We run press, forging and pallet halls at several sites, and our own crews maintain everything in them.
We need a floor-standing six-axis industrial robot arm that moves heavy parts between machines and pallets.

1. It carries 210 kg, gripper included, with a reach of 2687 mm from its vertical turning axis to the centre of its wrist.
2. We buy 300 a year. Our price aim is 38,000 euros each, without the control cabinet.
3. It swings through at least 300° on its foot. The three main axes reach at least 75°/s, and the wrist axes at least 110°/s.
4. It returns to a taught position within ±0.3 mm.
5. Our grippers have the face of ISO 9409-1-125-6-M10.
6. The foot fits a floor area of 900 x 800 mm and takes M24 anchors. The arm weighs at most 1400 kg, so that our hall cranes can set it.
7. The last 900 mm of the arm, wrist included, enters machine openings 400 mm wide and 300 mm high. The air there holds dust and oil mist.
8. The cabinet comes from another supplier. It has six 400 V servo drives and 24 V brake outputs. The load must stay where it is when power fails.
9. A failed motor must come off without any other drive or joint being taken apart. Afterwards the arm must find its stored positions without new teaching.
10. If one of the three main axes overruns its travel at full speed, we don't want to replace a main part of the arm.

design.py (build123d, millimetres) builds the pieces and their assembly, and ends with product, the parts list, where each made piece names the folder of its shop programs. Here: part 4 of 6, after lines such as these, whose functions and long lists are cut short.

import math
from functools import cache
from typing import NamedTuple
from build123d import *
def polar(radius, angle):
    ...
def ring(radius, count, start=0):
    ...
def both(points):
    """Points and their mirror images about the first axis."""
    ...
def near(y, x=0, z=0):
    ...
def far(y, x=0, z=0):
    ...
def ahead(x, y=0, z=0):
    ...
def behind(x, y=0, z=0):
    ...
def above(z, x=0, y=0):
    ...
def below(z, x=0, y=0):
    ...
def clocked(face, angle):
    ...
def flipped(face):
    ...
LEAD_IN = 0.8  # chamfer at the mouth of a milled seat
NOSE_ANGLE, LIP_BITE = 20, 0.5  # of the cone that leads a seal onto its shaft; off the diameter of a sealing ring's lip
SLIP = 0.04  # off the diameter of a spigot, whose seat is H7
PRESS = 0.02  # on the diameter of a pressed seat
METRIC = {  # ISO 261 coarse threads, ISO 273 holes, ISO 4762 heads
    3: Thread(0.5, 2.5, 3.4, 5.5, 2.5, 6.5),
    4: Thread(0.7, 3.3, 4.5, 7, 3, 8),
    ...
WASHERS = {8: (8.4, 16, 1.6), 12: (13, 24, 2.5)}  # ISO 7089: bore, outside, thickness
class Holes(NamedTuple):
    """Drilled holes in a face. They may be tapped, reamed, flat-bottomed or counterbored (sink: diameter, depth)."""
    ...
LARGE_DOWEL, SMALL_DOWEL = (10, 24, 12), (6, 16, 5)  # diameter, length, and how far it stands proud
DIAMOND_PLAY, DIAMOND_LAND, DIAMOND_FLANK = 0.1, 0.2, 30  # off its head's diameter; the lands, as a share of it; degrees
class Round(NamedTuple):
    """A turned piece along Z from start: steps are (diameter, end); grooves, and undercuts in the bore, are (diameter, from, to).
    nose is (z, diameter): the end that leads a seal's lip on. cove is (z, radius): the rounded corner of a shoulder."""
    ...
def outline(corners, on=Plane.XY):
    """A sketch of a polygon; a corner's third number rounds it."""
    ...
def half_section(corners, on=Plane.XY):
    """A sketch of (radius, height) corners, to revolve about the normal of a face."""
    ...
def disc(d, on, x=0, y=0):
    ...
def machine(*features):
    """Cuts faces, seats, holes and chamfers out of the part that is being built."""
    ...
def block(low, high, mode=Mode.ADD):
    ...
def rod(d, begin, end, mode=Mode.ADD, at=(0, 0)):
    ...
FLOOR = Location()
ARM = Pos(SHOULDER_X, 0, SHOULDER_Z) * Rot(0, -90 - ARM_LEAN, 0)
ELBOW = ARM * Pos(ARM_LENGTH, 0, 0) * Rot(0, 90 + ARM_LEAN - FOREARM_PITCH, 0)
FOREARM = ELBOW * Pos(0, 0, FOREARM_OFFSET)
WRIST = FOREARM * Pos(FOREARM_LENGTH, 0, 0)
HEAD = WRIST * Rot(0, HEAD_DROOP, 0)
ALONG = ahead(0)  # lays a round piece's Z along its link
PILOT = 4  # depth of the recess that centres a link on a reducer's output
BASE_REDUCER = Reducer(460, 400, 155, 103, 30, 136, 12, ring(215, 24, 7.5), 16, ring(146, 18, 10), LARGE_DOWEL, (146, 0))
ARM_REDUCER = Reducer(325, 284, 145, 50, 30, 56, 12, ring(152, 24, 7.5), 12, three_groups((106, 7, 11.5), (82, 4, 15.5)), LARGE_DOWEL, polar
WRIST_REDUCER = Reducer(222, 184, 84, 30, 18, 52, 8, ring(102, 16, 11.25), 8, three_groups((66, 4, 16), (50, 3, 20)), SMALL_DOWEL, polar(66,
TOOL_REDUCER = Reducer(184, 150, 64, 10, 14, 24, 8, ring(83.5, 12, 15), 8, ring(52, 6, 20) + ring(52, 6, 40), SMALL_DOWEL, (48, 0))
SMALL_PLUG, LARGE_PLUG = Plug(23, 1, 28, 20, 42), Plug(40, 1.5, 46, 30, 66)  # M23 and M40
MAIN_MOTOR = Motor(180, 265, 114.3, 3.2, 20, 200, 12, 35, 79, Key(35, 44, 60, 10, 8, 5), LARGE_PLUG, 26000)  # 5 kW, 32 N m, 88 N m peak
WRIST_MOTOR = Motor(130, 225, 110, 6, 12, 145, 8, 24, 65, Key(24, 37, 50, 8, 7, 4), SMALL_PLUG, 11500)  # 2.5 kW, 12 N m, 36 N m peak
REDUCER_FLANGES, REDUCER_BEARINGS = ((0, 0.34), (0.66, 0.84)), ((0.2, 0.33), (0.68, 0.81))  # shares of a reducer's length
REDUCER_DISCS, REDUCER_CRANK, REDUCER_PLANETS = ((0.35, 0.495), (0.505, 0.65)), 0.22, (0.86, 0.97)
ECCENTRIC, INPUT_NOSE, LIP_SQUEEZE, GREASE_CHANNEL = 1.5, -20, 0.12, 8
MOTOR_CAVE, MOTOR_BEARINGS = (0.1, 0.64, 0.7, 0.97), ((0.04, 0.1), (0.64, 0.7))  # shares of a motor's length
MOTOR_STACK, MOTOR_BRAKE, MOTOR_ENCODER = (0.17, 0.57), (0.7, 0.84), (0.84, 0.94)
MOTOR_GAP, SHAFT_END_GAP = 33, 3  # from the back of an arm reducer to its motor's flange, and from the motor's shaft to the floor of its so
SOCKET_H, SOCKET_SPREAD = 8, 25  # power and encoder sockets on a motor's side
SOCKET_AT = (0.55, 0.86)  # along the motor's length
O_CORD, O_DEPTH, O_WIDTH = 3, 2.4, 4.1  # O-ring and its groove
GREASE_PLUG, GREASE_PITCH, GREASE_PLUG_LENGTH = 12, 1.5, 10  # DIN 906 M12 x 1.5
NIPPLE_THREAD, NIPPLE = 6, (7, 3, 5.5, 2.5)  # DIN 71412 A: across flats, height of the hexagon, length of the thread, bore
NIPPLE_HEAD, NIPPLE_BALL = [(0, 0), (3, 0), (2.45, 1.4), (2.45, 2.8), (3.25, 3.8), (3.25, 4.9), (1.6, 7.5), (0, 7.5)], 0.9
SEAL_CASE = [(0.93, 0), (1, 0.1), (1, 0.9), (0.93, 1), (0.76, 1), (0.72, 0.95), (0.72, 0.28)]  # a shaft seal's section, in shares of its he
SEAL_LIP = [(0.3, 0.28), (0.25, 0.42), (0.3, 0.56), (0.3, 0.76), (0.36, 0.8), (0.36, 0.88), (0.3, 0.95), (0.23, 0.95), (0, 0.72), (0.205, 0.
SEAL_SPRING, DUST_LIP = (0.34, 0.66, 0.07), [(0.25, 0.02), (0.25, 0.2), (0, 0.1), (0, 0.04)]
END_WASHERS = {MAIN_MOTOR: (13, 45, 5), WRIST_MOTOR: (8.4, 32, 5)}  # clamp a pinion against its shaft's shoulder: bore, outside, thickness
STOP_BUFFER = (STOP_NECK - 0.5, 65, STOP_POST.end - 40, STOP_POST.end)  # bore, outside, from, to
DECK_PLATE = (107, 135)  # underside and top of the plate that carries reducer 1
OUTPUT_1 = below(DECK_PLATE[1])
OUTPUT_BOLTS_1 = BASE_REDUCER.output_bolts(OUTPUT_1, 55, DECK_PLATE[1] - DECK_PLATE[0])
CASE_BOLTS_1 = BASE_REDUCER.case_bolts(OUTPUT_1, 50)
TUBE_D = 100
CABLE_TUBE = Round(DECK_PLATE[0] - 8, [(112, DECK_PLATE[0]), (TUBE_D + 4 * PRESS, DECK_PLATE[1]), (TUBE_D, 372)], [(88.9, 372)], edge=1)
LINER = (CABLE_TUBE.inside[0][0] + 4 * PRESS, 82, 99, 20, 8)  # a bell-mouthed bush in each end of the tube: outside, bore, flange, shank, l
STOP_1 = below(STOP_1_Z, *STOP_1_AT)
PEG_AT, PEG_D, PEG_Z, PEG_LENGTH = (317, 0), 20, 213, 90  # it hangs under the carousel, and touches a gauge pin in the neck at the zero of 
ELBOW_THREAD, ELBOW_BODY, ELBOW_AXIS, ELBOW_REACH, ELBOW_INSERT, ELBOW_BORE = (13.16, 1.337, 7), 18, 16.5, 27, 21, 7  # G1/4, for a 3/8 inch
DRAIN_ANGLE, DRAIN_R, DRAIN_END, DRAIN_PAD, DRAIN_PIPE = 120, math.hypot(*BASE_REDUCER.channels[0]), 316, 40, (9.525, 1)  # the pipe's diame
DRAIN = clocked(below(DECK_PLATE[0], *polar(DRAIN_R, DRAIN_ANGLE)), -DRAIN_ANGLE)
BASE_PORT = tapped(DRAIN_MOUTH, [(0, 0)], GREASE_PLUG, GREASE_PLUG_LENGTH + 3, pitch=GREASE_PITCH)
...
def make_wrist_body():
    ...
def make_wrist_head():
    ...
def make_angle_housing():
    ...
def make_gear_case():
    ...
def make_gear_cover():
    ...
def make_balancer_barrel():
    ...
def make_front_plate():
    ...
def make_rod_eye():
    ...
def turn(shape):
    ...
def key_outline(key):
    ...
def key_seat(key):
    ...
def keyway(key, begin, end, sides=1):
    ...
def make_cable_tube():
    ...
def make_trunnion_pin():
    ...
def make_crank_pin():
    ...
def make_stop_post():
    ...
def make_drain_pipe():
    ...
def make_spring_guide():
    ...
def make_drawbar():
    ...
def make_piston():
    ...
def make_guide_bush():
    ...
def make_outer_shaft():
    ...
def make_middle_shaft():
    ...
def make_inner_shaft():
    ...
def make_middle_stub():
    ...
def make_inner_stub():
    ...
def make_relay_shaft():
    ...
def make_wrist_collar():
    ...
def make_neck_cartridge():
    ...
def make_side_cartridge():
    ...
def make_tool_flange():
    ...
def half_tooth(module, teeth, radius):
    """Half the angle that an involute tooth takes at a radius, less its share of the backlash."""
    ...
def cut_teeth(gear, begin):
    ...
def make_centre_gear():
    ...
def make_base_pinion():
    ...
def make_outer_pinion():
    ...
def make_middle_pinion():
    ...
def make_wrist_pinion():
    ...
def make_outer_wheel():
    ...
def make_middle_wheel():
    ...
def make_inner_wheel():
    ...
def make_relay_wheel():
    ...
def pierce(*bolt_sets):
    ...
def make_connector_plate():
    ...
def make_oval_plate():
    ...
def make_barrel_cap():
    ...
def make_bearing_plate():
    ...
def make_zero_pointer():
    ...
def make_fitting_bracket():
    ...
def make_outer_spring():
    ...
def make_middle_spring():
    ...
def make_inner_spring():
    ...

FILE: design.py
def make_battery_cover():
    length, width, height = BATTERY_COVER
    with BuildPart() as cover:
        with BuildSketch():
            RectangleRounded(length, width, 2 * BATTERY_COVER_WALL)
        extrude(amount=height)
        fillet(cover.faces().sort_by(Axis.Z)[-1].edges(), BATTERY_COVER_WALL)
        with BuildSketch():
            SlotCenterToCenter(math.dist(*BATTERY_COVER_BOLTS.spots), 12, rotation=90)
        extrude(amount=BATTERY_COVER_BOLTS.grip)
        with BuildSketch():
            RectangleRounded(length - 2 * BATTERY_COVER_WALL, width - 2 * BATTERY_COVER_WALL, BATTERY_COVER_WALL)
        extrude(amount=height - BATTERY_COVER_WALL, mode=Mode.SUBTRACT)
        machine(BATTERY_COVER_BOLTS.seen_from(BATTERY_COVER_FACE).clear())
    return cover.part


def make_battery_board():
    with BuildPart() as board:
        with BuildSketch():
            RectangleRounded(*BOARD_SIZE, BOARD_CORNER)
            pierce(BOARD_BOLTS)
            with Locations(HOLDER_AT), Locations(*HOLDER_HOLES):
                Circle(HOLDER_HOLE_D / 2, mode=Mode.SUBTRACT)
        extrude(amount=BOARD_T)
    return board.part


# ---------------------------------------------------------------- bought motors


def sleeve(bore, outside, begin, end, edge=0):
    with BuildPart() as piece:
        turn(Round(begin, [(outside, end)], [(bore, end)], edge=edge))
    return piece.part


def socket_faces(motor):
    """Where the power and the encoder socket stand, on the housing's +X side."""
    return [Plane((motor.frame / 2, side * SOCKET_SPREAD, -round(share * motor.length)), (0, 0, 1), (1, 0, 0)) for side, share in zip((-1, 1), SOCKET_AT)]


def make_motor_housing(motor):
    with BuildPart() as housing:
        with BuildSketch():
            RectangleRounded(motor.frame, motor.frame, motor.bolt)
        extrude(amount=-motor.length)
        fillet(housing.faces().sort_by(Axis.Z)[0].edges(), 3)
        with BuildSketch(above(-motor.flange)):
            with PolarLocations(motor.bolt_circle / 2 + motor.bolt, 4, 45):
                SlotCenterToCenter(2 * motor.bolt, METRIC[motor.bolt].counterbore + 2)
        extrude(amount=-motor.length, mode=Mode.SUBTRACT)
        rod(motor.spigot - SLIP, 0, motor.pilot)
        for face, plug in zip(socket_faces(motor), (motor.power, SMALL_PLUG)):
            extrude(disc(plug.thread, face), SOCKET_H)
        for begin, end in ((MOTOR_CAVE[0], MOTOR_CAVE[1]), (MOTOR_CAVE[2], MOTOR_CAVE[3])):
            rod(motor.room, *motor.span(begin, end), Mode.SUBTRACT)
        rod(motor.bearing, *motor.span(MOTOR_BEARINGS[0][0], MOTOR_CAVE[2]), Mode.SUBTRACT)
        rod(motor.shaft + 0.2, motor.pilot, -motor.flange, Mode.SUBTRACT)
        rod(motor.shaft + 7, motor.pilot, -1, Mode.SUBTRACT)
        add(sleeve(motor.o_ring, motor.o_ring + 2 * O_WIDTH, -O_DEPTH, 1), mode=Mode.SUBTRACT)
        machine(motor.bolts(below(0), motor.flange).clear())
    return housing.part


def make_motor_stator(motor):
    with BuildPart() as stator:
        begin, end = motor.span(*MOTOR_STACK)
        rod(motor.room, begin, end)
        rod(motor.room - 10, begin - 12, end + 12)
        rod(motor.magnets + 1.6, -motor.length, 0, Mode.SUBTRACT)
    return stator.part


def make_motor_rotor(motor):
    with BuildPart() as rotor:
        rod(motor.shaft - 0.01, motor.span(*MOTOR_ENCODER)[0], motor.shaft_length)
        chamfer(rotor.edges().sort_by(Axis.Z)[-1], 1)
        rod(motor.magnets, *motor.span(*MOTOR_STACK))
        rod(motor.shaft + 6, 0, motor.shoulder)
        extrude(key_outline(motor.key), motor.key.height)
        machine(motor.shaft_thread)
    return rotor.part


def make_motor_bearing(motor):
    return sleeve(motor.shaft + SLIP, motor.bearing, *motor.span(*MOTOR_BEARINGS[0]))


def make_motor_brake(motor):
    return sleeve(motor.shaft + 1, motor.room, *motor.span(*MOTOR_BRAKE), edge=1)


def make_motor_encoder(motor):
    return sleeve(motor.shaft + 1, 0.6 * motor.room, *motor.span(*MOTOR_ENCODER), edge=1)


def make_motor_plug(size):
    with BuildPart() as plug:
        rod(size.d, 0, size.axis + size.d / 2)
        fillet(plug.edges().sort_by(Axis.Z)[-1], 5)
        extrude(disc(size.d - 2, ahead(0, 0, size.axis)), size.reach)
        chamfer(plug.edges().sort_by(Axis.X)[-1], 2)
        rod(size.thread, 0, SOCKET_H + 1, Mode.SUBTRACT)
    return plug.part


# ---------------------------------------------------------------- bought reducers


def make_reducer_case(reducer):
    with BuildPart() as case:
        land = reducer.back + reducer.land
        rod(reducer.spigot - 8, -reducer.length, -PILOT - 2)
        rod(reducer.spigot - SLIP, -land, -PILOT - 2)
        add(sleeve(reducer.bore, reducer.flange, -reducer.back, -reducer.flange_at, 1))
        rod(reducer.bore, -reducer.length, 0, Mode.SUBTRACT)
        add(sleeve(reducer.o_ring, reducer.flange, reducer.o_ring_at - O_WIDTH / 2, reducer.o_ring_at + O_WIDTH / 2), mode=Mode.SUBTRACT)
        machine(reducer.case_bolts(Plane.XY, 0).clear(), reducer.case_dowel(Plane.XY).socket()._replace(depth=reducer.flange_thick, through=True))
    return case.part


def make_reducer_carrier(reducer, bolts, recess=0):
    with BuildPart() as carrier:
        for flange in REDUCER_FLANGES:
            add(sleeve(reducer.input + 0.1, reducer.carrier - SLIP, *reducer.span(*flange), edge=0.5))
        for spot in ring(reducer.crank_circle, 3):
            rod(reducer.pillar, *reducer.span(REDUCER_FLANGES[0][1], REDUCER_FLANGES[1][0]), at=spot)
        for spot in ring(reducer.crank_circle, 3, 60):
            rod(reducer.crank, *reducer.span(REDUCER_CRANK, 1), Mode.SUBTRACT, spot)
        add(sleeve(reducer.face_ring, reducer.face_ring + 2 * O_WIDTH, -O_DEPTH, 1), mode=Mode.SUBTRACT)
        if recess:
            rod(recess, -PILOT, 0, Mode.SUBTRACT)
        machine(bolts.tapped(), reducer.output_dowel(Plane.XY).socket(), Holes(Plane.XY, reducer.channels, GREASE_CHANNEL, reducer.length, True))
    return carrier.part


def make_reducer_disc(reducer):
    with BuildPart() as wheel:
        with BuildSketch(above(reducer.span(*REDUCER_DISCS[0])[0])):
            with Locations((0, ECCENTRIC)):
                Circle(reducer.bore / 2 - ECCENTRIC - 0.2)
            Circle(reducer.input / 2 + 2, mode=Mode.SUBTRACT)
            with Locations(*reducer.channels):
                Circle(GREASE_CHANNEL / 2, mode=Mode.SUBTRACT)
            for start, d in ((0, reducer.pillar + 4 * ECCENTRIC), (60, reducer.crank)):
                with Locations(*ring(reducer.crank_circle, 3, start)):
                    Circle(d / 2, mode=Mode.SUBTRACT)
        extrude(amount=(REDUCER_DISCS[0][1] - REDUCER_DISCS[0][0]) * reducer.length)
    return wheel.part


def make_reducer_crank(reducer):
    with BuildPart() as crank:
        rod(reducer.crank, *reducer.span(REDUCER_CRANK, REDUCER_PLANETS[1]))
        rod(2 * reducer.crank_circle - reducer.input - 1, *reducer.span(*REDUCER_PLANETS))
    return crank.part


def make_reducer_bearing(reducer):
    return sleeve(reducer.carrier + SLIP, reducer.bore, *reducer.span(*REDUCER_BEARINGS[0]), edge=0.5)


def make_reducer_seal(reducer):
    lip = reducer.carrier - LIP_SQUEEZE * (reducer.bore - reducer.carrier)
    return sleeve(lip, reducer.bore, reducer.span(*REDUCER_BEARINGS[0])[1] + 1, -PILOT - 2, 0.5)


def input_collar(reducer):
    """It lies between the carrier's flanges and keeps the input shaft in."""
    add(sleeve(reducer.input - 2, reducer.input + 3, *reducer.span(REDUCER_FLANGES[0][1] + 0.001, REDUCER_FLANGES[1][0] - 0.001)))


def make_base_reducer_input():
    with BuildPart() as shaft:
        shoulder = DECK_PLATE[1] - GEAR_Z
        turn(Round(shoulder - CENTRE_GEAR.width, [(BASE_REDUCER.input + 4 * PRESS, shoulder), (BASE_REDUCER.input + 10, -BASE_REDUCER.length), (BASE_REDUCER.input, INPUT_NOSE)], [(TUBE_D + 4, INPUT_NOSE)]))
        input_collar(BASE_REDUCER)
        extrude(key_outline(CENTRE_KEY), CENTRE_KEY.height)
    return shaft.part


def make_arm_reducer_input():
    with BuildPart() as gear:
        flange = -ARM_REDUCER.length - MOTOR_GAP
        begin, floor = flange + MAIN_MOTOR.shoulder + SHAFT_END_GAP, flange + MAIN_MOTOR.shaft_length + SHAFT_END_GAP
        turn(Round(begin, [(ARM_REDUCER.input, INPUT_NOSE)], [(MAIN_MOTOR.shaft, floor), (0, INPUT_NOSE)], edge=1))
        input_collar(ARM_REDUCER)
        keyway(MAIN_MOTOR.key, begin, floor - 1)
    return gear.part


def make_wrist_reducer_sleeve():
    with BuildPart() as shaft:
        spline, begin = SPLINES[4], SPLINE_AT[4] - OUTPUT_4.origin.X
        neck = (spline.root - 0.4, begin + spline.width, begin + spline.width + SPLINE_NECK)
        turn(Round(begin, [(spline.tip, neck[2]), (WRIST_REDUCER.input - SLIP, INPUT_NOSE)], [(36, INPUT_NOSE)], [neck], LEAD_IN))
        input_collar(WRIST_REDUCER)
        cut_teeth(spline, begin)
    return shaft.part


def keyed_input(reducer, apex, mitre, reach):
    """A reducer's input shaft, with a seat for a mitre gear whose cone's apex lies at z = apex."""
    with BuildPart() as shaft:
        turn(Round(apex + reach, [(mitre.bore + PRESS, apex + mitre.seat), (mitre.bore + 6, -reducer.length), (reducer.input, INPUT_NOSE)]))
        input_collar(reducer)
        key_seat(mitre.key._replace(z=apex - mitre.key.z))
    return shaft.part


def make_wrist_reducer_input():
    return keyed_input(WRIST_REDUCER, OUTPUT_5.origin.Y, LARGE_MITRE, LARGE_MITRE.shoulder - 1.5)


def make_tool_reducer_input():
    return keyed_input(TOOL_REDUCER, CROSS_X - OUTPUT_6.origin.X, SMALL_MITRE, RELAY_SHAFT.start)


def make_mitre_gear(mitre):
    """Its teeth are those of a spur gear on the back cone, drawn in toward the apex."""
    slope, module, radius = math.sqrt(0.5), mitre.module, mitre.module * mitre.teeth / 2
    cone = radius / slope
    toe = 1 - mitre.face / cone
    heel = lambda height, angle=0: Vector(*(slope * polar(cone + height, angle)[0], polar(cone + height, angle)[1]), slope * polar(cone + height, angle)[0] - 2 * radius)
    heights = [-1.5 * module, -module, 0, module]
    flanks = [heel(height, side * half_tooth(module, mitre.teeth / slope, cone + height)) for side in (-1, 1) for height in heights[::-side]]
    root, rim = heel(-1.25 * module), heel(-2.5 * module)
    section = [(root.X, root.Z), (toe * root.X, toe * root.Z), (toe * root.X - (mitre.shoulder + toe * root.Z) / 4, -mitre.shoulder), (mitre.bore / 2, -mitre.shoulder), (mitre.bore / 2, -mitre.back)]
    section += [(mitre.hub / 2, -mitre.back), (mitre.hub / 2, rim.Z), (rim.X, rim.Z)]
    tooth = Solid.make_loft([Wire.make_polygon([point * share for point in flanks]) for share in (1, toe)], True)
    with BuildPart() as gear:
        revolve(half_section(section), Axis.Z)
        with PolarLocations(0, mitre.teeth):
            add(tooth)
        keyway(mitre.key, -mitre.back, -mitre.shoulder + 3)
    return gear.part


# ---------------------------------------------------------------- standard parts


def hexagon_socket(across, top, depth):
    with BuildSketch(above(top)) as socket:
        RegularPolygon(across / 2, 6, major_radius=False)
    extrude(socket.sketch, -depth, mode=Mode.SUBTRACT)


@cache
def make_cap_screw(size, length):  # ISO 4762
    head, tip = METRIC[size].head / 2, min(0.6, 0.12 * size)
    with BuildPart() as screw:
        revolve(half_section([(0, -length), (size / 2 - tip, -length), (size / 2, tip - length), (size / 2, 0), (head, 0), (head, 0.9 * size), (0.88 * head, size), (0, size)]), Axis.Z)
        hexagon_socket(METRIC[size].key, size, 0.55 * size)
    return screw.part


def make_headless_screw(size, length):  # DIN 906 plug
    with BuildPart() as screw:
        rod(size, -length, 0)
        chamfer(screw.edges().sort_by(Axis.Z)[0], 0.6)
        hexagon_socket(size / 2, 0, 0.39 * length)
    return screw.part


def make_dowel(d, length):  # ISO 2338
    return sleeve(0, d, 0, length, d / 10)


def make_diamond_pin(d, length, proud):
    """A round p6 shank for a reamed H7 hole, and a head that is relieved along X."""
    land, reach = DIAMOND_LAND * d / 2, d / 2
    waist = land + reach * math.tan(math.radians(DIAMOND_FLANK))
    with BuildPart() as pin:
        turn(Round(0, [(d + PRESS, length - proud), (d - DIAMOND_PLAY, length)], edge=d / 10))
        for angle in (0, 180):
            extrude(outline([(waist, 0), *both([(land, reach), (d, reach)])], clocked(above(length - proud), angle)), proud, dir=(0, 0, 1), mode=Mode.SUBTRACT)
    return pin.part


def make_key(key):
    with BuildPart() as piece:
        extrude(key_outline(key._replace(z=0)), key.height)
    return piece.part


def make_bearing_ring(name, outer):
    bore, outside, width = BEARINGS[name]
    race = bore + 0.32 * (outside - bore)
    if not outer:
        return sleeve(bore, race, 0, width, 0.3)
    with BuildPart() as outer_ring:  # with the balls and the seals, which lie below its faces
        add(sleeve(bore + 0.75 * (outside - bore), outside, 0, width, 0.2))
        add(sleeve(race + 0.06, outside - 1, 0.4, width - 0.4))
    return outer_ring.part


def make_needle_cup():
    bore, outside, width = NEEDLES
    with BuildPart() as cup:
        rod(outside, 0, width)
        fillet(cup.edges().filter_by(GeomType.CIRCLE), 0.8 * NEEDLE_CUP)
        rod(outside - 2 * NEEDLE_CUP, NEEDLE_CUP, width - NEEDLE_CUP, Mode.SUBTRACT)
        rod(bore + 0.4 * NEEDLE_D, 0, width, Mode.SUBTRACT)
    return cup.part


def make_needle_cage():
    bore, outside, width = NEEDLES
    middle, room = (bore + NEEDLE_D) / 2, width - 2 * NEEDLE_CUP
    with BuildPart() as cage:
        with Locations((0, 0, width / 2)):
            Cylinder(middle + 0.25 * NEEDLE_D, room - 0.2)
            Cylinder(middle - 0.2 * NEEDLE_D, room, mode=Mode.SUBTRACT)
            with PolarLocations(middle, NEEDLE_COUNT):
                Cylinder(NEEDLE_D / 2 - 0.01, room - 0.4 * NEEDLE_D - 0.6)
    return cage.part


def make_washer(bore, outside, thickness):
    return sleeve(bore, outside, 0, thickness)


def make_eye_bush():
    with BuildPart() as bush:
        turn(Round(-EYE_BUSH / 2, [(BUSH[1], EYE_BUSH / 2)], [(BUSH[0], EYE_BUSH / 2)], edge=0.3, undercuts=[EYE_BUSH_GROOVE]))
        extrude(disc(EYE_BUSH_HOLE, far(0)), BUSH[1], mode=Mode.SUBTRACT)
    return bush.part


def make_shim(mitre):
    return sleeve(mitre.bore + 0.06, mitre.shim, 0, SHIM)


def make_drain_elbow():
    with BuildPart() as elbow:
        with BuildSketch():
            RegularPolygon(ELBOW_BODY / 2 - 1, 6, major_radius=False)
        extrude(amount=ELBOW_AXIS / 3)
        rod(ELBOW_THREAD[0], -ELBOW_THREAD[2], 0)
        rod(ELBOW_BODY, ELBOW_AXIS / 3, ELBOW_AXIS + ELBOW_BODY / 2 + 1)
        extrude(disc(ELBOW_BODY - 1, ahead(0, 0, ELBOW_AXIS)), ELBOW_REACH)
        rod(ELBOW_BORE, -ELBOW_THREAD[2], ELBOW_AXIS + ELBOW_BORE / 2 + 1, Mode.SUBTRACT)
        extrude(disc(ELBOW_BORE - 1, ahead(0, 0, ELBOW_AXIS)), ELBOW_REACH, mode=Mode.SUBTRACT)
        extrude(disc(DRAIN_PIPE[0], ahead(ELBOW_REACH, 0, ELBOW_AXIS)), -ELBOW_INSERT, mode=Mode.SUBTRACT)
    return elbow.part


def make_circlip(size, groove, thickness, width):
    """DIN 471, as it sits in its groove."""
    with BuildPart() as clip:
        add(sleeve(groove, groove + 2 * width, 0, thickness))
        block((-size / 16, 0, 0), (size / 16, size, thickness), Mode.SUBTRACT)
    return clip.part


def make_o_ring(bore):
    with BuildPart() as o_ring:
        Torus((bore + O_CORD) / 2, O_CORD / 2)
    return o_ring.part


def make_shaft_seal(bore, outside, width, dust_lip=False):  # DIN 3760; its air side is z = 0
    radius, room = bore / 2, (outside - bore) / 2
    with BuildPart() as seal:
        with BuildSketch(Plane.XZ):
            add(outline([(radius + a * room, b * width) for a, b in SEAL_CASE] + [(radius + a * width, b * width) for a, b in SEAL_LIP]))
            with Locations((radius + SEAL_SPRING[0] * width, SEAL_SPRING[1] * width)):
                Circle(SEAL_SPRING[2] * width)
            if dust_lip:
                add(outline([(radius + a * width, b * width) for a, b in DUST_LIP]))
        revolve(axis=Axis.Z)
    return seal.part


def make_sealing_ring(bore, outside, width):  # its closed side is z = 0
    rim = (outside - bore) / 5
    with BuildPart() as seal:
        add(sleeve(bore - LIP_BITE, outside, -width, 0, width / 20))
        add(sleeve(bore + 1.5 * rim, outside - rim, -width - 1, -0.3 * width), mode=Mode.SUBTRACT)
    return seal.part


def make_grease_nipple():  # DIN 71412 A
    across, body, thread, way = NIPPLE
    with BuildPart() as nipple:
        rod(NIPPLE_THREAD, -thread, 0)
        chamfer(nipple.edges().group_by(Axis.Z)[0], 0.6)
        with BuildSketch():
            RegularPolygon(across / 2, 6, major_radius=False, rotation=30)
        extrude(amount=body)
        revolve(half_section(NIPPLE_HEAD, above(body)), Axis.Z)
        with Locations((0, 0, body + NIPPLE_HEAD[-1][1])):
            Cylinder(1, 1, mode=Mode.SUBTRACT)
            with Locations((0, 0, -NIPPLE_BALL)):
                Sphere(NIPPLE_BALL)
        rod(way, -thread, body, Mode.SUBTRACT)
    return nipple.part


def make_bar_nut():  # ISO 10513
    with BuildPart() as nut:
        with BuildSketch():
            RegularPolygon(NUT_FLATS / 2, 6, major_radius=False)
            Circle(BAR_THREAD / 2, mode=Mode.SUBTRACT)
        extrude(amount=NUT_H)
    return nut.part


def make_spacer(thread, across, height, stud, depth):
    with BuildPart() as spacer:
        with BuildSketch():
            RegularPolygon(across / 2, 6, major_radius=False)
        extrude(amount=height)
        rod(thread, -stud, 0)
        rod(thread, height - depth, height, Mode.SUBTRACT)
    return spacer.part


# ---------------------------------------------------------------- bought harness parts


def make_power_socket():
    with BuildPart() as socket:
        with BuildSketch():
            RectangleRounded(*POWER_FLANGE, 4)
        extrude(amount=POWER_SOCKET_BOLTS.grip)
        with BuildSketch(above(-SOCKET_IN)):
            RectangleRounded(POWER_CUTOUT[0] - 1, POWER_CUTOUT[1] - 1, 3)
        extrude(amount=SOCKET_IN + SOCKET_OUT)
        with BuildSketch(above(SOCKET_OUT)):
            RectangleRounded(POWER_CUTOUT[0] - 7, POWER_CUTOUT[1] - 7, 2)
        extrude(amount=-SOCKET_OUT / 2, mode=Mode.SUBTRACT)
        machine(POWER_SOCKET_BOLTS.seen_from(POWER_SOCKET).clear())
    return socket.part


def make_data_socket():
    with BuildPart() as socket:
        with BuildSketch():
            RectangleRounded(DATA_FLANGE, DATA_FLANGE, 4)
        extrude(amount=DATA_SOCKET_BOLTS.grip)
        rod(DATA_CUTOUT - 1, -SOCKET_IN, SOCKET_OUT)
        rod(DATA_CUTOUT - 6, SOCKET_OUT / 2, SOCKET_OUT, Mode.SUBTRACT)
        machine(DATA_SOCKET_BOLTS.seen_from(DATA_SOCKET).clear())
    return socket.part


def make_junction_box():
    inside = [size - 2 * JUNCTION_WALL for size in JUNCTION_SIZE]
    with BuildPart() as box:
        with BuildSketch(near(JUNCTION_SIDE, 0, JUNCTION_SIZE[2] / 2)):
            RectangleRounded(JUNCTION_SIZE[0], JUNCTION_SIZE[2], 2 * JUNCTION_WALL)
        extrude(amount=JUNCTION_SIZE[1])
        with BuildSketch():
            RectangleRounded(TERMINALS[0], 2 * JUNCTION_BOLTS.spots[0][1] + 18, 4)
        extrude(amount=JUNCTION_BOLTS.grip - 1)
        with BuildSketch():
            with Locations(*JUNCTION_BOLTS.spots):
                Circle(7)
        extrude(amount=JUNCTION_BOLTS.grip)
        with BuildSketch(near(JUNCTION_SIDE, 0, JUNCTION_SIZE[2] / 2)):
            Rectangle(inside[0], inside[2])
            with Locations(*LID_BOLTS.spots):
                Circle(LID_BOSS / 2, mode=Mode.SUBTRACT)
        extrude(amount=JUNCTION_SIZE[1] - JUNCTION_WALL, mode=Mode.SUBTRACT)
        for face, d in GLANDS.values():
            extrude(disc(d + 8, face.offset(-1)), GLAND_H + 1)
            extrude(disc(d + CABLE_PLAY, face.offset(GLAND_H)), -GLAND_H - JUNCTION_WALL - 1, mode=Mode.SUBTRACT)
        machine(JUNCTION_BOLTS.seen_from(JUNCTION_AT).clear(), LID_BOLTS.tapped())
    return box.part


def make_junction_lid():
    with BuildPart() as lid:
        with BuildSketch(LID_BOLTS.head):
            RectangleRounded(JUNCTION_SIZE[0], JUNCTION_SIZE[2], 2 * JUNCTION_WALL)
        extrude(amount=-LID_T)
        block((-TERMINALS[0] / 2 - 1, JUNCTION_SIDE, 0), (TERMINALS[0] / 2 + 1, JUNCTION_SIDE + LID_T, JUNCTION_WALL), Mode.SUBTRACT)
        machine(LID_BOLTS.clear())
    return lid.part


def make_trunk_clamp():
    with BuildPart() as clamp:
        Box(*TRUNK_CLAMP)
        fillet(clamp.edges().filter_by(Axis.Z), 4)
        for y, d in zip(TRUNK_LANES, (POWER_TRUNK_D, DATA_TRUNK_D)):
            extrude(disc(d + CABLE_PLAY, ALONG, y), TRUNK_CLAMP[0], both=True, mode=Mode.SUBTRACT)
        machine(TRUNK_BOLTS[1].seen_from(TRUNK_CLAMPS[1]).clear())
    return clamp.part


def make_tube_liner():
    outside, bore, flange, shank, lip = LINER
    with BuildPart() as liner:
        revolve(half_section([(bore / 2, -shank, 1.5), (outside / 2 - 1, -shank), (outside / 2, 2 - shank), (outside / 2, 0), (flange / 2, 0), (flange / 2, lip), (bore / 2, lip, lip)]), Axis.Z)
    return liner.part


def make_grommet():
    hole, rim_d, bead, lips = GROMMET
    with BuildPart() as grommet:
        turn(Round(-lips, [(bead, 0), (hole, PANEL_T), (rim_d, PANEL_T + lips)], [(BACKUP_LEAD_D + CABLE_PLAY, PANEL_T + lips)]))
    return grommet.part


def make_terminal_block():
    with BuildPart() as terminals:
        with Locations(above(JUNCTION_WALL)):
            Box(*TERMINALS, align=(Align.CENTER, Align.CENTER, Align.MIN))
    return terminals.part


def conduit_clamp(height, span, foot, holes):
    """A polyamide clamp round the conduit, which runs along X at a height above its foot."""
    with BuildPart() as clamp:
        with BuildSketch(ahead(-CLAMP_WIDTH / 2)):
            Rectangle(span, foot, align=(Align.CENTER, Align.MIN))
            Rectangle(CONDUIT_D + 2 * CLAMP_WALL, height, align=(Align.CENTER, Align.MIN))
            with Locations((0, height)):
                Circle(CONDUIT_D / 2 + CLAMP_WALL)
                Circle((CONDUIT_D + CABLE_PLAY) / 2, mode=Mode.SUBTRACT)
        extrude(amount=CLAMP_WIDTH)
        machine(holes)
    return clamp.part


def make_outer_clamp():
    return conduit_clamp(OUTER_CLAMP_H, CLAMP_SPAN + 14, CLAMP_FOOT, CLAMP_BOLTS[0].seen_from(CLAMP_FACES[0]).clear())


def make_inner_clamp():
    return conduit_clamp(INNER_CLAMP_H, CONDUIT_D + 2 * CLAMP_WALL, CLAMP_FOOT, INNER_CLAMP_HOLES)


def make_conduit_fitting():
    with BuildPart() as fitting:
        turn(Round(-FITTING_SPIGOT, [(FITTING_THREAD, 0), (FITTING_D, FITTING_LENGTH)], [(FITTING_THREAD - 6, 10), (CONDUIT_D + CABLE_PLAY, FITTING_LENGTH)], edge=1))
    return fitting.part


def make_fitting_nut():
    with BuildPart() as nut:
        with BuildSketch():
            RegularPolygon(FITTING_D / 2, 6, major_radius=False)
            Circle(FITTING_THREAD / 2, mode=Mode.SUBTRACT)
        extrude(amount=FITTING_NUT)
    return nut.part


# ---------------------------------------------------------------- where the drives and standard parts go


def on(link, face, turned=0):
    return link * face.location * Rot(0, 0, turned)


REDUCERS = {1: BASE_REDUCER, 2: ARM_REDUCER, 3: ARM_REDUCER, 4: WRIST_REDUCER, 5: WRIST_REDUCER, 6: TOOL_REDUCER}
CASES = {1: on(FLOOR, OUTPUT_1), 2: on(FLOOR, CASE_2), 3: on(ELBOW, CASE_3), 4: on(FOREARM, OUTPUT_4), 5: on(WRIST, OUTPUT_5), 6: on(HEAD, OUTPUT_6)}
CARRIERS = CASES | {2: on(ARM, OUTPUT_2), 3: on(ARM, OUTPUT_3), 5: on(HEAD, OUTPUT_5)}
INPUTS = CASES | {5: CASES[5] * Rot(0, 0, -180 / LARGE_MITRE.teeth), 6: CASES[6] * Rot(0, 0, RELAY_PHASE - CROSS_PHASE)}
MOTORS = {axis: MAIN_MOTOR if axis <= 3 else WRIST_MOTOR for axis in REDUCERS}
FLANGES = {1: on(FLOOR, flipped(MOUNT_1)), 2: on(FLOOR, flipped(MOUNT_2)), 3: on(ELBOW, flipped(MOUNT_3))} | {axis: on(FOREARM, flipped(mount)) for axis, mount in WRIST_MOUNTS.items()}
SOCKET_SIDES, PLUG_ANGLES = {1: -90, 2: -90, 3: 0, 4: 0, 5: 0, 6: -90}, {1: 0, 2: 90, 3: -135, 4: 0, 5: 0, 6: 0}
HOUSINGS = {axis: place * Rot(0, 0, SOCKET_SIDES[axis]) for axis, place in FLANGES.items()}
PHASES = {1: -PINION_1_PHASE, 2: 0, 3: 0} | {axis: SHAFT_WHEELS[axis].meshing(SHAFT_PINIONS[axis], angle) for axis, angle in WRIST_MOTOR_ANGLES.items()}
ROTORS = {axis: place * Rot(0, 0, PHASES[axis]) for axis, place in FLANGES.items()}
POWER_PLUGS, DATA_PLUGS = ({axis: on(place, socket_faces(MOTORS[axis])[k], PLUG_ANGLES[axis]) for axis, place in HOUSINGS.items()} for k in (0, 1))

PINIONS = {1: on(FLOOR, above(GEAR_Z, *MOTOR_1_AT), PINION_1_PHASE), 6: ROTORS[6] * Pos(0, 0, WHEEL_AT[6] - BOX_REAR)}
PINIONS |= {axis: ROTORS[axis] * Pos(0, 0, WHEEL_AT[axis] + PAIR_WIDTH - BOX_REAR) * Rot(180, 0, 0) for axis in (4, 5)}
SHAFTS, STUBS = on(FOREARM, ALONG), on(WRIST, ALONG)
RELAYS = on(WRIST, far(0), RELAY_PHASE), on(HEAD, far(0, CROSS_X), CROSS_PHASE)
TURNED_OVER = Rot(180, 0, 0)
LARGE_MITRES = STUBS, INPUTS[5] * Pos(0, 0, OUTPUT_5.origin.Y) * TURNED_OVER
SMALL_MITRES = STUBS, RELAYS[0] * TURNED_OVER, RELAYS[1] * TURNED_OVER, INPUTS[6] * Pos(0, 0, CROSS_X - OUTPUT_6.origin.X) * TURNED_OVER
END_PLACES = {axis: on(ROTORS[axis], bolt.head.offset(-END_WASHERS[MOTORS[axis]][2])) for axis, bolt in PINION_BOLTS.items()}
CASE_DOWELS = {axis: CASES[axis] * reducer.case_dowel(Plane.XY).place() for axis, reducer in REDUCERS.items()}
OUTPUT_DOWELS = {axis: CARRIERS[axis] * reducer.output_dowel(Plane.XY).place() for axis, reducer in REDUCERS.items()}
PORTS = [  # an inlet and an outlet for every room that holds grease
    (FLOOR, "base", [BASE_PORT]),
    (FLOOR, "carousel", CAROUSEL_PORTS),
    (ARM, "lower arm", ARM_PORTS),
    (ELBOW, "elbow", ELBOW_PORTS),
    (FOREARM, "elbow", [BELL_PORT]),
    (SHAFTS, "wrist", [COLLAR_PORT]),
    (WRIST, "wrist", [WRIST_PORT]),
    (HEAD, "head", [HEAD_PORT, NOSE_PORT, COVER_PORT]),
    (on(HEAD, ALONG), "tool", [TOOL_PORT]),
]
STOPS = [on(link, face) for link, faces in ((FLOOR, SHOULDER_STOPS), (ELBOW, ELBOW_STOPS), (FLOOR, [STOP_1])) for face in faces]
GREASE_PLUGS = [(body, on(link, port.on) * Pos(*spot)) for link, body, ports in PORTS for port in ports for spot in port.spots]
NIPPLES = [
    *(("carousel", on(on(FLOOR, face), TRUNNION_NIPPLE.on)) for face in TRUNNION_FACES),
    ("balancer", on(BALANCER, PLATE_NIPPLE.on) * Pos(*PLATE_NIPPLE.spots[0])),
    ("drawbar", on(DRAWBAR, EYE_NIPPLE)),
]

BEARING_SEATS = {  # its place, the copy in its bore and the copy round it
    "6812": [(on(FOREARM, ahead(OUTER_BEARING_AT)), "Outer shaft-1", "Forearm-1")],
    "6808": [(on(FOREARM, ahead(OUTER_SHAFT.start)), "Middle shaft-1", "Outer shaft-1")],
    "6803": [(on(FOREARM, ahead(MIDDLE_SHAFT.start)), "Inner shaft-1", "Middle shaft-1")],
    "6708": [(on(FOREARM, ahead(FRONT_BEARING_AT[5])), "Middle shaft-1", "Outer shaft-1")],
    "6704": [(on(FOREARM, ahead(FRONT_BEARING_AT[6])), "Inner shaft-1", "Middle shaft-1")],
    "6006": [(on(WRIST, ahead(x)), "Middle stub-1", "Neck cartridge-1") for x in NECK_BEARINGS_AT],
    "6802": [(on(WRIST, ahead(MIDDLE_STUB.start)), "Inner stub-1", "Middle stub-1")],
    "6002": [(place * Pos(0, 0, y), f"Relay shaft-{n}", f"Side cartridge-{n}") for n, place in enumerate(RELAYS, 1) for y in (SIDE_CARTRIDGE.start, SIDE_END - BEARINGS["6002"][2])],
    "6210": [(on(WRIST, far(SIDE_BEARING_AT)), "Side cartridge-1", "Gear case-1")],
}

# Screws are of class 12.9 and go in with threadlocker, which also seals the threads that reach grease; where they carry the wrist,
# washers of 300 HV spread their heads on the aluminium. Flat joints without an O-ring get anaerobic sealant, and mitre gears,
# ball bearings and the peg retaining compound
SCREWS = {  # each set: the body that it is on, its link and its pattern
    "Plate screw": [("base", FLOOR, PANEL_BOLTS)],
    "Socket screw": [("base", FLOOR, POWER_SOCKET_BOLTS), ("base", FLOOR, DATA_SOCKET_BOLTS)],
    "Board screw": [("base", FLOOR, BOARD_BOLTS)],
    "Battery cover screw": [("base", FLOOR, BATTERY_COVER_BOLTS)],
    "Trunk clamp screw": [(body, FLOOR, bolts) for body, bolts in zip(("base", "carousel"), TRUNK_BOLTS)],
    "Earth screw": [("base", FLOOR, EARTH_BOLT)],
    "Base screw": [("base", FLOOR, OUTPUT_BOLTS_1)],
    "Case screw": [("carousel", FLOOR, CASE_BOLTS_1), ("carousel", FLOOR, CASE_BOLTS_2), ("elbow", ELBOW, CASE_BOLTS_3)],
    "Main motor screw": [("carousel", FLOOR, MOTOR_BOLTS_1), ("carousel", FLOOR, MOTOR_BOLTS_2), ("elbow", ELBOW, MOTOR_BOLTS_3)],
    "Box screw": [("carousel", FLOOR, JUNCTION_BOLTS)],
    "Lid screw": [("carousel", on(FLOOR, JUNCTION_AT), LID_BOLTS)],
    "Base pinion screw": [("rotor 1", ROTORS[1], PINION_BOLTS[1])],
    "Wrist pinion screw": [(f"rotor {axis}", ROTORS[axis], PINION_BOLTS[axis]) for axis in WRIST_MOUNTS],
    "Clamp screw": [("carousel", FLOOR, bolts) for bolts in CLAMP_BOLTS],
    "Trunnion screw": [("carousel", FLOOR, bolts) for bolts in TRUNNION_BOLTS],
    "Barrel screw": [("balancer", BALANCER, PLATE_BOLTS)],
    "Cap screw": [("balancer", BALANCER, CAP_BOLTS)],
    "Hub screw": [("lower arm", ARM, OUTPUT_BOLTS_2), ("lower arm", ARM, OUTPUT_BOLTS_3)],
    "Crank screw": [("lower arm", ARM, CRANK_BOLTS)],
    "Inner clamp screw": [("lower arm", ARM, bolts) for bolts in OVAL_BOLTS],
    "Oval plate screw": [("lower arm", ARM, bolts) for bolts in OVAL_CENTRE_BOLTS],
    "Forearm screw": [("elbow", FOREARM, FOREARM_BOLTS)],
    "Bearing plate screw": [("elbow", FOREARM, BEARING_PLATE_BOLTS)],
    "Wrist motor screw": [("elbow", FOREARM, bolts) for bolts in WRIST_MOTOR_BOLTS.values()],
    "Bracket screw": [("elbow", ELBOW, FITTING_BOLTS)],
    "Bell screw": [("elbow", FOREARM, CASE_BOLTS_4)],
    "Wrist reducer screw": [("wrist", FOREARM, OUTPUT_BOLTS_4), ("wrist", WRIST, CASE_BOLTS_5), ("head", HEAD, OUTPUT_BOLTS_5), ("head", HEAD, CASE_BOLTS_6)],
    "Pointer screw": [("wrist", SHAFTS, POINTER_BOLTS)],
    "Wrist screw": [("wrist", WRIST, WRIST_BOLTS)],
    "Cartridge screw": [("wrist", WRIST, NECK_BOLTS), ("wrist", WRIST, SIDE_BOLTS), ("head", HEAD, CROSS_BOLTS)],
    "Angle housing screw": [("head", HEAD, NOSE_BOLTS)],
    "Gear case screw": [("head", HEAD, CASE_BOLTS)],
    "Cover screw": [("head", HEAD, COVER_BOLTS)],
    "Flange screw": [("tool", HEAD, OUTPUT_BOLTS_6)],
}


def screws(name):
    return [link * place * make_cap_screw(bolts.size, bolts.length) for body, link, bolts in SCREWS[name] for place in bolts.places()]


def washers(link, bolts):
    washer = WASHERS[bolts.size]
    return [link * place * Pos(0, 0, -washer[2]) * make_washer(*washer) for place in bolts.places()]


def reducer_dowels(*axes):
    piece = make_diamond_pin(*REDUCERS[axes[0]].dowel)
    return [places[axis] * piece for axis in axes for places in (CASE_DOWELS, OUTPUT_DOWELS)]


def bearing_rings(name, outer):
    piece = make_bearing_ring(name, outer)
    return [place * piece for place, *_ in BEARING_SEATS[name]]


def placed(piece, places, axes, *shifts):
    """A piece of a motor or reducer at each of some axes, once for each shift."""
    return [places[axis] * shift * piece for axis in axes for shift in shifts or [Location()]]


def discs(*axes):
    reducer = REDUCERS[axes[0]]
    return placed(make_reducer_disc(reducer), CARRIERS, axes, Location(), Pos(0, 0, -reducer.length) * TURNED_OVER)


def cranks(*axes):
    reducer = REDUCERS[axes[0]]
    return placed(make_reducer_crank(reducer), CARRIERS, axes, *(Pos(*spot) for spot in ring(reducer.crank_circle, 3, 60)))


def main_bearings(*axes):
    reducer = REDUCERS[axes[0]]
    return placed(make_reducer_bearing(reducer), CASES, axes, *(Pos(0, 0, (REDUCER_BEARINGS[0][0] - front) * reducer.length) for front, rear in REDUCER_BEARINGS))


def case_o_rings(*axes):
    reducer = REDUCERS[axes[0]]
    return placed(make_o_ring(reducer.o_ring), CASES, axes, Pos(0, 0, reducer.o_ring_at))


def face_o_rings(*axes):
    return placed(make_o_ring(REDUCERS[axes[0]].face_ring), CARRIERS, axes, Pos(0, 0, O_CORD / 2 - O_DEPTH))


def motor_bearings(*axes):
    motor = MOTORS[axes[0]]
    return placed(make_motor_bearing(motor), HOUSINGS, axes, *(Pos(0, 0, (MOTOR_BEARINGS[0][0] - front) * motor.length) for front, rear in MOTOR_BEARINGS))


def motor_o_rings(*axes):
    return placed(make_o_ring(MOTORS[axes[0]].o_ring), HOUSINGS, axes, Pos(0, 0, O_CORD / 2 - O_DEPTH))


MAIN, WRIST_AXES = (1, 2, 3), (4, 5, 6)

if __name__ == "__main__":
    assembly = Compound(children=[
        FLOOR * make_base(),  # Base-1
        FLOOR * make_cable_tube(),  # Cable tube-1
        *[on(FLOOR, end) * make_tube_liner() for end in (below(CABLE_TUBE.start), above(CABLE_TUBE.end))],  # Tube liner
        on(FLOOR, DRAIN) * make_drain_elbow(),  # Drain elbow-1
        on(on(FLOOR, DRAIN), ahead(ELBOW_REACH - ELBOW_INSERT, 0, ELBOW_AXIS)) * make_drain_pipe(),  # Drain pipe-1
        *[on(FLOOR, TRUNK_BOSS_TOP) * Pos(*spot) * make_spacer(TRUNK_SPACER_HOLES.tap, *TRUNK_SPACER) for spot in TRUNK_SPOTS],  # Trunk spacer
        *[on(FLOOR, middle) * make_trunk_clamp() for middle in TRUNK_CLAMPS],  # Trunk clamp
        on(FLOOR, PANEL) * make_connector_plate(),  # Connector plate-1
        on(FLOOR, POWER_SOCKET) * make_power_socket(),  # Power socket-1
        on(FLOOR, DATA_SOCKET) * make_data_socket(),  # Data socket-1
        *[on(FLOOR, BOARD) * Pos(*spot, -STANDOFF_H) * make_spacer(BOARD_BOLTS.size, STANDOFF_FLATS, STANDOFF_H, STANDOFF_STUD, STANDOFF_TAPPED) for spot in BOARD_BOLTS.spots],  # Standoff
        on(FLOOR, BOARD) * make_battery_board(),  # Battery board-1
        on(FLOOR, PANEL) * Pos(*GROMMET_AT) * make_grommet(),  # Grommet-1
        on(FLOOR, BATTERY_COVER_FACE) * make_battery_cover(),  # Battery cover-1
        on(FLOOR, EARTH_FACE) * make_washer(*EARTH_WASHER),  # Earth washer-1
        CASES[1] * make_reducer_case(BASE_REDUCER),  # Base reducer case-1
        CARRIERS[1] * make_reducer_carrier(BASE_REDUCER, OUTPUT_BOLTS_1.seen_from(OUTPUT_1)),  # Base reducer carrier-1
        INPUTS[1] * make_base_reducer_input(),  # Base reducer input-1
        CASES[1] * make_reducer_seal(BASE_REDUCER),  # Base reducer seal-1
        *discs(1),  # Base reducer disc
        *cranks(1),  # Base reducer crank
        *main_bearings(1),  # Base reducer bearing
        *case_o_rings(1),  # Base O-ring
        *face_o_rings(1),  # Base face O-ring
        Pos(0, 0, GEAR_Z) * make_centre_gear(),  # Centre gear-1
        FLOOR * make_carousel(),  # Carousel-1
        on(FLOOR, below(SEAL_TOP)) * make_shaft_seal(*TUBE_SEAL),  # Tube seal-1
        Pos(*PEG_AT, PEG_Z) * make_dowel(PEG_D, PEG_LENGTH),  # Stop peg-1
        *[place * make_stop_post() for place in STOPS],  # Stop post
        *[place * sleeve(*STOP_BUFFER, 1) for place in STOPS],  # Stop buffer
        on(FLOOR, JUNCTION_AT) * make_junction_box(),  # Junction box-1
        on(FLOOR, JUNCTION_AT) * make_terminal_block(),  # Terminal block-1
        on(FLOOR, JUNCTION_AT) * make_junction_lid(),  # Junction lid-1
        *[on(FLOOR, face) * make_outer_clamp() for face in CLAMP_FACES],  # Outer clamp
        *placed(make_motor_housing(MAIN_MOTOR), HOUSINGS, MAIN),  # Main motor housing
        *placed(make_motor_stator(MAIN_MOTOR), HOUSINGS, MAIN),  # Main motor stator
        *placed(make_motor_rotor(MAIN_MOTOR), ROTORS, MAIN),  # Main motor rotor
        *placed(make_motor_brake(MAIN_MOTOR), HOUSINGS, MAIN),  # Main motor brake
        *placed(make_motor_encoder(MAIN_MOTOR), HOUSINGS, MAIN),  # Main motor encoder
        *motor_bearings(*MAIN),  # Main motor bearing
        *motor_o_rings(*MAIN),  # Main motor O-ring
        *placed(make_motor_plug(LARGE_PLUG), POWER_PLUGS, MAIN),  # Main power plug
        *placed(make_motor_plug(SMALL_PLUG), POWER_PLUGS, WRIST_AXES),  # Power plug
        *placed(make_motor_plug(SMALL_PLUG), DATA_PLUGS, MOTORS),  # Encoder plug
        PINIONS[1] * make_base_pinion(),  # Base pinion-1
        END_PLACES[1] * make_washer(*END_WASHERS[MAIN_MOTOR]),  # Base end washer-1
        *reducer_dowels(*MAIN),  # Large dowel
        *reducer_dowels(*WRIST_AXES),  # Small dowel
        *placed(make_reducer_case(ARM_REDUCER), CASES, (2, 3)),  # Arm reducer case
        *placed(make_reducer_carrier(ARM_REDUCER, OUTPUT_BOLTS_3.seen_from(OUTPUT_3)), CARRIERS, (2, 3)),  # Arm reducer carrier
        *placed(make_arm_reducer_input(), INPUTS, (2, 3)),  # Arm reducer input
        *placed(make_reducer_seal(ARM_REDUCER), CASES, (2, 3)),  # Arm reducer seal
        *discs(2, 3),  # Arm reducer disc
        *cranks(2, 3),  # Arm reducer crank
        *main_bearings(2, 3),  # Arm reducer bearing
        *case_o_rings(2, 3),  # Arm O-ring
        *face_o_rings(2, 3),  # Arm face O-ring
        ARM * make_lower_arm(),  # Lower arm-1
        *[on(ARM, face) * make_oval_plate() for face in OVAL_FACES],  # Oval plate
        *[on(ARM, face) * make_inner_clamp() for face in INNER_CLAMP_FACES],  # Inner clamp
        on(ARM, CRANK_FACE) * make_crank_pin(),  # Crank pin-1
        *[on(FLOOR, face) * make_trunnion_pin() for face in TRUNNION_FACES],  # Trunnion pin
        BALANCER * make_balancer_barrel(),  # Balancer barrel-1
        *[on(BALANCER, side.offset(-PIVOT_SEAL[2])) * sleeve(*BUSH[:2], -BUSH[2], 0, 0.3) for side in BARREL_SIDES],  # Trunnion bush
        *[on(link, flipped(side.offset(-PIVOT_SEAL[2]))) * make_sealing_ring(*PIVOT_SEAL) for link, sides in ((BALANCER, BARREL_SIDES), (DRAWBAR, EYE_SIDES)) for side in sides],  # Pivot seal
        on(BALANCER, behind(BARREL_BOSS)) * make_barrel_cap(),  # Barrel cap-1
        BALANCER * make_front_plate(),  # Front plate-1
        *[on(BALANCER, ahead(x)) * make_guide_bush() for x in (PLATE_TURNED.start, FRONT_BUSH_AT)],  # Guide bush
        on(BALANCER, behind(PLATE_FRONT - WIPER[2])) * make_sealing_ring(*WIPER),  # Bar wiper-1
        on(BALANCER, behind(SPRING_SEAT)) * make_spring_guide(),  # Spring guide-1
        on(DRAWBAR, ahead(PISTON_SEAT + OUTER_SPRING.rise)) * make_outer_spring(),  # Outer spring-1
        on(DRAWBAR, ahead(PISTON_SEAT + MIDDLE_SPRING.rise)) * make_middle_spring(),  # Middle spring-1
        on(DRAWBAR, ahead(PISTON_SEAT + INNER_SPRING.rise)) * make_inner_spring(),  # Inner spring-1
        on(DRAWBAR, ALONG) * make_drawbar(),  # Drawbar-1
        on(DRAWBAR, ALONG) * make_piston(),  # Piston-1
        on(DRAWBAR, behind(PISTON.inside[0][1])) * make_bar_nut(),  # Piston nut-1
        DRAWBAR * make_rod_eye(),  # Rod eye-1
        on(DRAWBAR, behind(EYE_SHANK)) * make_bar_nut(),  # Eye nut-1
        on(DRAWBAR, near(0)) * make_eye_bush(),  # Eye bush-1
        *[place * make_grease_nipple() for body, place in NIPPLES],  # Grease nipple
        ELBOW * make_elbow_housing(),  # Elbow housing-1
        ELBOW * make_fitting_bracket(),  # Fitting bracket-1
        on(ELBOW, FITTING) * make_conduit_fitting(),  # Conduit fitting-1
        on(ELBOW, flipped(FITTING).offset(BRACKET_SHEET)) * make_fitting_nut(),  # Fitting nut-1
        *placed(make_motor_housing(WRIST_MOTOR), HOUSINGS, WRIST_AXES),  # Wrist motor housing
        *placed(make_motor_stator(WRIST_MOTOR), HOUSINGS, WRIST_AXES),  # Wrist motor stator
        *placed(make_motor_rotor(WRIST_MOTOR), ROTORS, WRIST_AXES),  # Wrist motor rotor
        *placed(make_motor_brake(WRIST_MOTOR), HOUSINGS, WRIST_AXES),  # Wrist motor brake
        *placed(make_motor_encoder(WRIST_MOTOR), HOUSINGS, WRIST_AXES),  # Wrist motor encoder
        *motor_bearings(*WRIST_AXES),  # Wrist motor bearing
        *motor_o_rings(*WRIST_AXES),  # Wrist motor O-ring
        PINIONS[4] * make_outer_pinion(),  # Outer pinion-1
        PINIONS[5] * make_middle_pinion(),  # Middle pinion-1
        PINIONS[6] * make_wrist_pinion(),  # Wrist pinion-1
        *placed(make_washer(*END_WASHERS[WRIST_MOTOR]), END_PLACES, WRIST_AXES),  # Wrist end washer
        FOREARM * make_forearm(),  # Forearm-1

        FOREARM * FOREARM_DOWEL.place() * make_diamond_pin(*LARGE_DOWEL),  # Forearm dowel-1
        *washers(FOREARM, FOREARM_BOLTS),  # Forearm washer
        on(FOREARM, ahead(BELL_SEAL_AT)) * make_shaft_seal(*BELL_SEAL),  # Bell seal-1
        SHAFTS * make_outer_shaft(),  # Outer shaft-1
        SHAFTS * make_middle_shaft(),  # Middle shaft-1
        SHAFTS * make_inner_shaft(),  # Inner shaft-1
        SHAFTS * Pos(0, 0, WHEEL_AT[4]) * make_outer_wheel(),  # Outer wheel-1
        SHAFTS * Pos(0, 0, WHEEL_AT[5]) * make_middle_wheel(),  # Middle wheel-1
        SHAFTS * Pos(0, 0, WHEEL_AT[6]) * make_inner_wheel(),  # Inner wheel-1
        SHAFTS * Pos(0, 0, WHEEL_KEYS[4].z) * make_key(WHEEL_KEYS[4]),  # Outer key-1
        SHAFTS * Pos(0, 0, WHEEL_KEYS[5].z) * make_key(WHEEL_KEYS[5]),  # Middle key-1
        SHAFTS * Pos(0, 0, WHEEL_KEYS[6].z) * make_key(WHEEL_KEYS[6]),  # Inner key-1
        on(FOREARM, BEARING_PLATE_FACE) * make_bearing_plate(),  # Bearing plate-1
        on(FOREARM, behind(OUTER_BEARING_AT)) * make_circlip(*SHAFT_CLIP),  # Shaft circlip-1
        on(FOREARM, ahead(SHAFT_GROOVES[1][1])) * make_circlip(*SHAFT_CLIP),  # Shaft circlip-2
        *placed(make_reducer_case(WRIST_REDUCER), CASES, (4, 5)),  # Wrist reducer case
        *placed(make_reducer_carrier(WRIST_REDUCER, OUTPUT_BOLTS_5.seen_from(OUTPUT_5)), CARRIERS, (4, 5)),  # Wrist reducer carrier
        INPUTS[4] * make_wrist_reducer_sleeve(),  # Wrist reducer sleeve-1
        INPUTS[5] * make_wrist_reducer_input(),  # Wrist reducer input-1
        *placed(make_reducer_seal(WRIST_REDUCER), CASES, (4, 5)),  # Wrist reducer seal
        *discs(4, 5),  # Wrist reducer disc
        *cranks(4, 5),  # Wrist reducer crank
        *main_bearings(4, 5),  # Wrist reducer bearing
        *case_o_rings(4, 5),  # Wrist O-ring
        *face_o_rings(4, 5),  # Wrist face O-ring
        SHAFTS * make_wrist_collar(),  # Wrist collar-1
        *washers(FOREARM, OUTPUT_BOLTS_4),  # Collar washer
        WRIST * COLLAR_DOWEL.place() * make_diamond_pin(*SMALL_DOWEL),  # Collar dowel-1
        *[on(SHAFTS, POINTER_SEAT) * Pos(*spot) * make_washer(*POINTER_SPACER) for spot in POINTER_BOLTS.spots],  # Pointer spacer
        on(SHAFTS, POINTER_SEAT.offset(POINTER_SPACER[2])) * make_zero_pointer(),  # Zero pointer-1
        WRIST * make_wrist_body(),  # Wrist body-1
        STUBS * make_neck_cartridge(),  # Neck cartridge-1
        STUBS * make_middle_stub(),  # Middle stub-1
        STUBS * make_inner_stub(),  # Inner stub-1
        on(WRIST, behind(MIDDLE_STUB.start)) * make_circlip(*STUB_CLIP),  # Stub circlip-1
        *[on(WRIST, ahead(x)) * make_needle_cup() for x in NEEDLES_AT],  # Needle cup
        *[on(WRIST, ahead(x)) * make_needle_cage() for x in NEEDLES_AT],  # Needle cage
        *[on(WRIST, ahead(x)) * make_washer(*THRUST_WASHER) for x in (STUB_FRONT, STUB_FRONT + THRUST[2] - THRUST_WASHER[2])],  # Thrust washer
        on(WRIST, ahead(STUB_FRONT + THRUST_WASHER[2])) * make_washer(*THRUST_CAGE),  # Thrust cage-1
        *placed(make_shim(LARGE_MITRE), LARGE_MITRES, range(2), Pos(0, 0, -LARGE_MITRE.seat)),  # Large shim
        *placed(make_shim(SMALL_MITRE), SMALL_MITRES, range(4), Pos(0, 0, -SMALL_MITRE.seat)),  # Small shim
        *placed(make_mitre_gear(LARGE_MITRE), LARGE_MITRES, range(2)),  # Large mitre gear
        *placed(make_mitre_gear(SMALL_MITRE), SMALL_MITRES, range(4)),  # Small mitre gear
        *placed(make_key(LARGE_MITRE.key), LARGE_MITRES, range(2), Pos(0, 0, LARGE_MITRE.key.z)),  # Large mitre key
        *placed(make_key(SMALL_MITRE.key), SMALL_MITRES, range(4), Pos(0, 0, SMALL_MITRE.key.z)),  # Small mitre key
        *[on(link, far(0, x)) * make_side_cartridge() for link, x in ((WRIST, 0), (HEAD, CROSS_X))],  # Side cartridge
        *placed(make_relay_shaft(), RELAYS, range(2)),  # Relay shaft
        *placed(make_key(RELAY_KEYS[1]), RELAYS, range(2), Pos(0, 0, RELAY_KEYS[1].z)),  # Relay key
        *placed(make_relay_wheel(), RELAYS, range(2), Pos(0, 0, RELAY_AT)),  # Relay wheel
        *placed(make_circlip(*STUB_CLIP), RELAYS, range(2), Pos(0, 0, RELAY_GROOVE[1])),  # Relay circlip
        HEAD * make_wrist_head(),  # Wrist head-1
        HEAD * make_angle_housing(),  # Angle housing-1
        *[on(HEAD, behind(RING_BACK + SMALL_DOWEL[1] / 2)) * Pos(*spot) * make_dowel(*SMALL_DOWEL[:2]) for spot in NOSE_DOWELS],  # Angle housing dowel
        HEAD * make_gear_case(),  # Gear case-1
        *[on(HEAD, far(CASE_SEAL_AT, x)) * make_shaft_seal(*CASE_SEAL, dust_lip=True) for x in (0, CROSS_X)],  # Gear case seal
        *[HEAD * pin.place() * make_dowel(*SMALL_DOWEL[:2]) for pin in CASE_PINS],  # Gear case dowel
        HEAD * make_gear_cover(),  # Gear cover-1
        CASES[6] * make_reducer_case(TOOL_REDUCER),  # Tool reducer case-1
        CARRIERS[6] * make_reducer_carrier(TOOL_REDUCER, OUTPUT_BOLTS_6.seen_from(OUTPUT_6), TOOL_SPIGOT),  # Tool reducer carrier-1
        INPUTS[6] * make_tool_reducer_input(),  # Tool reducer input-1
        CASES[6] * make_reducer_seal(TOOL_REDUCER),  # Tool reducer seal-1
        *discs(6),  # Tool reducer disc
        *cranks(6),  # Tool reducer crank
        *main_bearings(6),  # Tool reducer bearing
        *case_o_rings(6),  # Tool O-ring
        *face_o_rings(6),  # Tool face O-ring
        on(HEAD, ALONG) * make_tool_flange(),  # Tool flange-1
        *[place * make_headless_screw(GREASE_PLUG, GREASE_PLUG_LENGTH) for body, place in GREASE_PLUGS],  # Grease plug
        *bearing_rings("6812", outer=False),  # Bearing 6812 inner ring
        *bearing_rings("6812", outer=True),  # Bearing 6812 outer ring
        *bearing_rings("6808", outer=False),  # Bearing 6808 inner ring
        *bearing_rings("6808", outer=True),  # Bearing 6808 outer ring
        *bearing_rings("6803", outer=False),  # Bearing 6803 inner ring
        *bearing_rings("6803", outer=True),  # Bearing 6803 outer ring
        *bearing_rings("6708", outer=False),  # Bearing 6708 inner ring
        *bearing_rings("6708", outer=True),  # Bearing 6708 outer ring
        *bearing_rings("6704", outer=False),  # Bearing 6704 inner ring
        *bearing_rings("6704", outer=True),  # Bearing 6704 outer ring
        *bearing_rings("6006", outer=False),  # Bearing 6006 inner ring
        *bearing_rings("6006", outer=True),  # Bearing 6006 outer ring
        *bearing_rings("6802", outer=False),  # Bearing 6802 inner ring
        *bearing_rings("6802", outer=True),  # Bearing 6802 outer ring
        *bearing_rings("6002", outer=False),  # Bearing 6002 inner ring
        *bearing_rings("6002", outer=True),  # Bearing 6002 outer ring
        *bearing_rings("6210", outer=False),  # Bearing 6210 inner ring
        *bearing_rings("6210", outer=True),  # Bearing 6210 outer ring
        *screws("Plate screw"),  # Plate screw
        *screws("Socket screw"),  # Socket screw
        *screws("Board screw"),  # Board screw
        *screws("Battery cover screw"),  # Battery cover screw
        *screws("Trunk clamp screw"),  # Trunk clamp screw
        *screws("Earth screw"),  # Earth screw
        *screws("Base screw"),  # Base screw
        *screws("Case screw"),  # Case screw
        *screws("Main motor screw"),  # Main motor screw
        *screws("Box screw"),  # Box screw
        *screws("Lid screw"),  # Lid screw
        *screws("Base pinion screw"),  # Base pinion screw
        *screws("Wrist pinion screw"),  # Wrist pinion screw
        *screws("Clamp screw"),  # Clamp screw
        *screws("Trunnion screw"),  # Trunnion screw
        *screws("Barrel screw"),  # Barrel screw
        *screws("Cap screw"),  # Cap screw
        *screws("Hub screw"),  # Hub screw
        *screws("Crank screw"),  # Crank screw
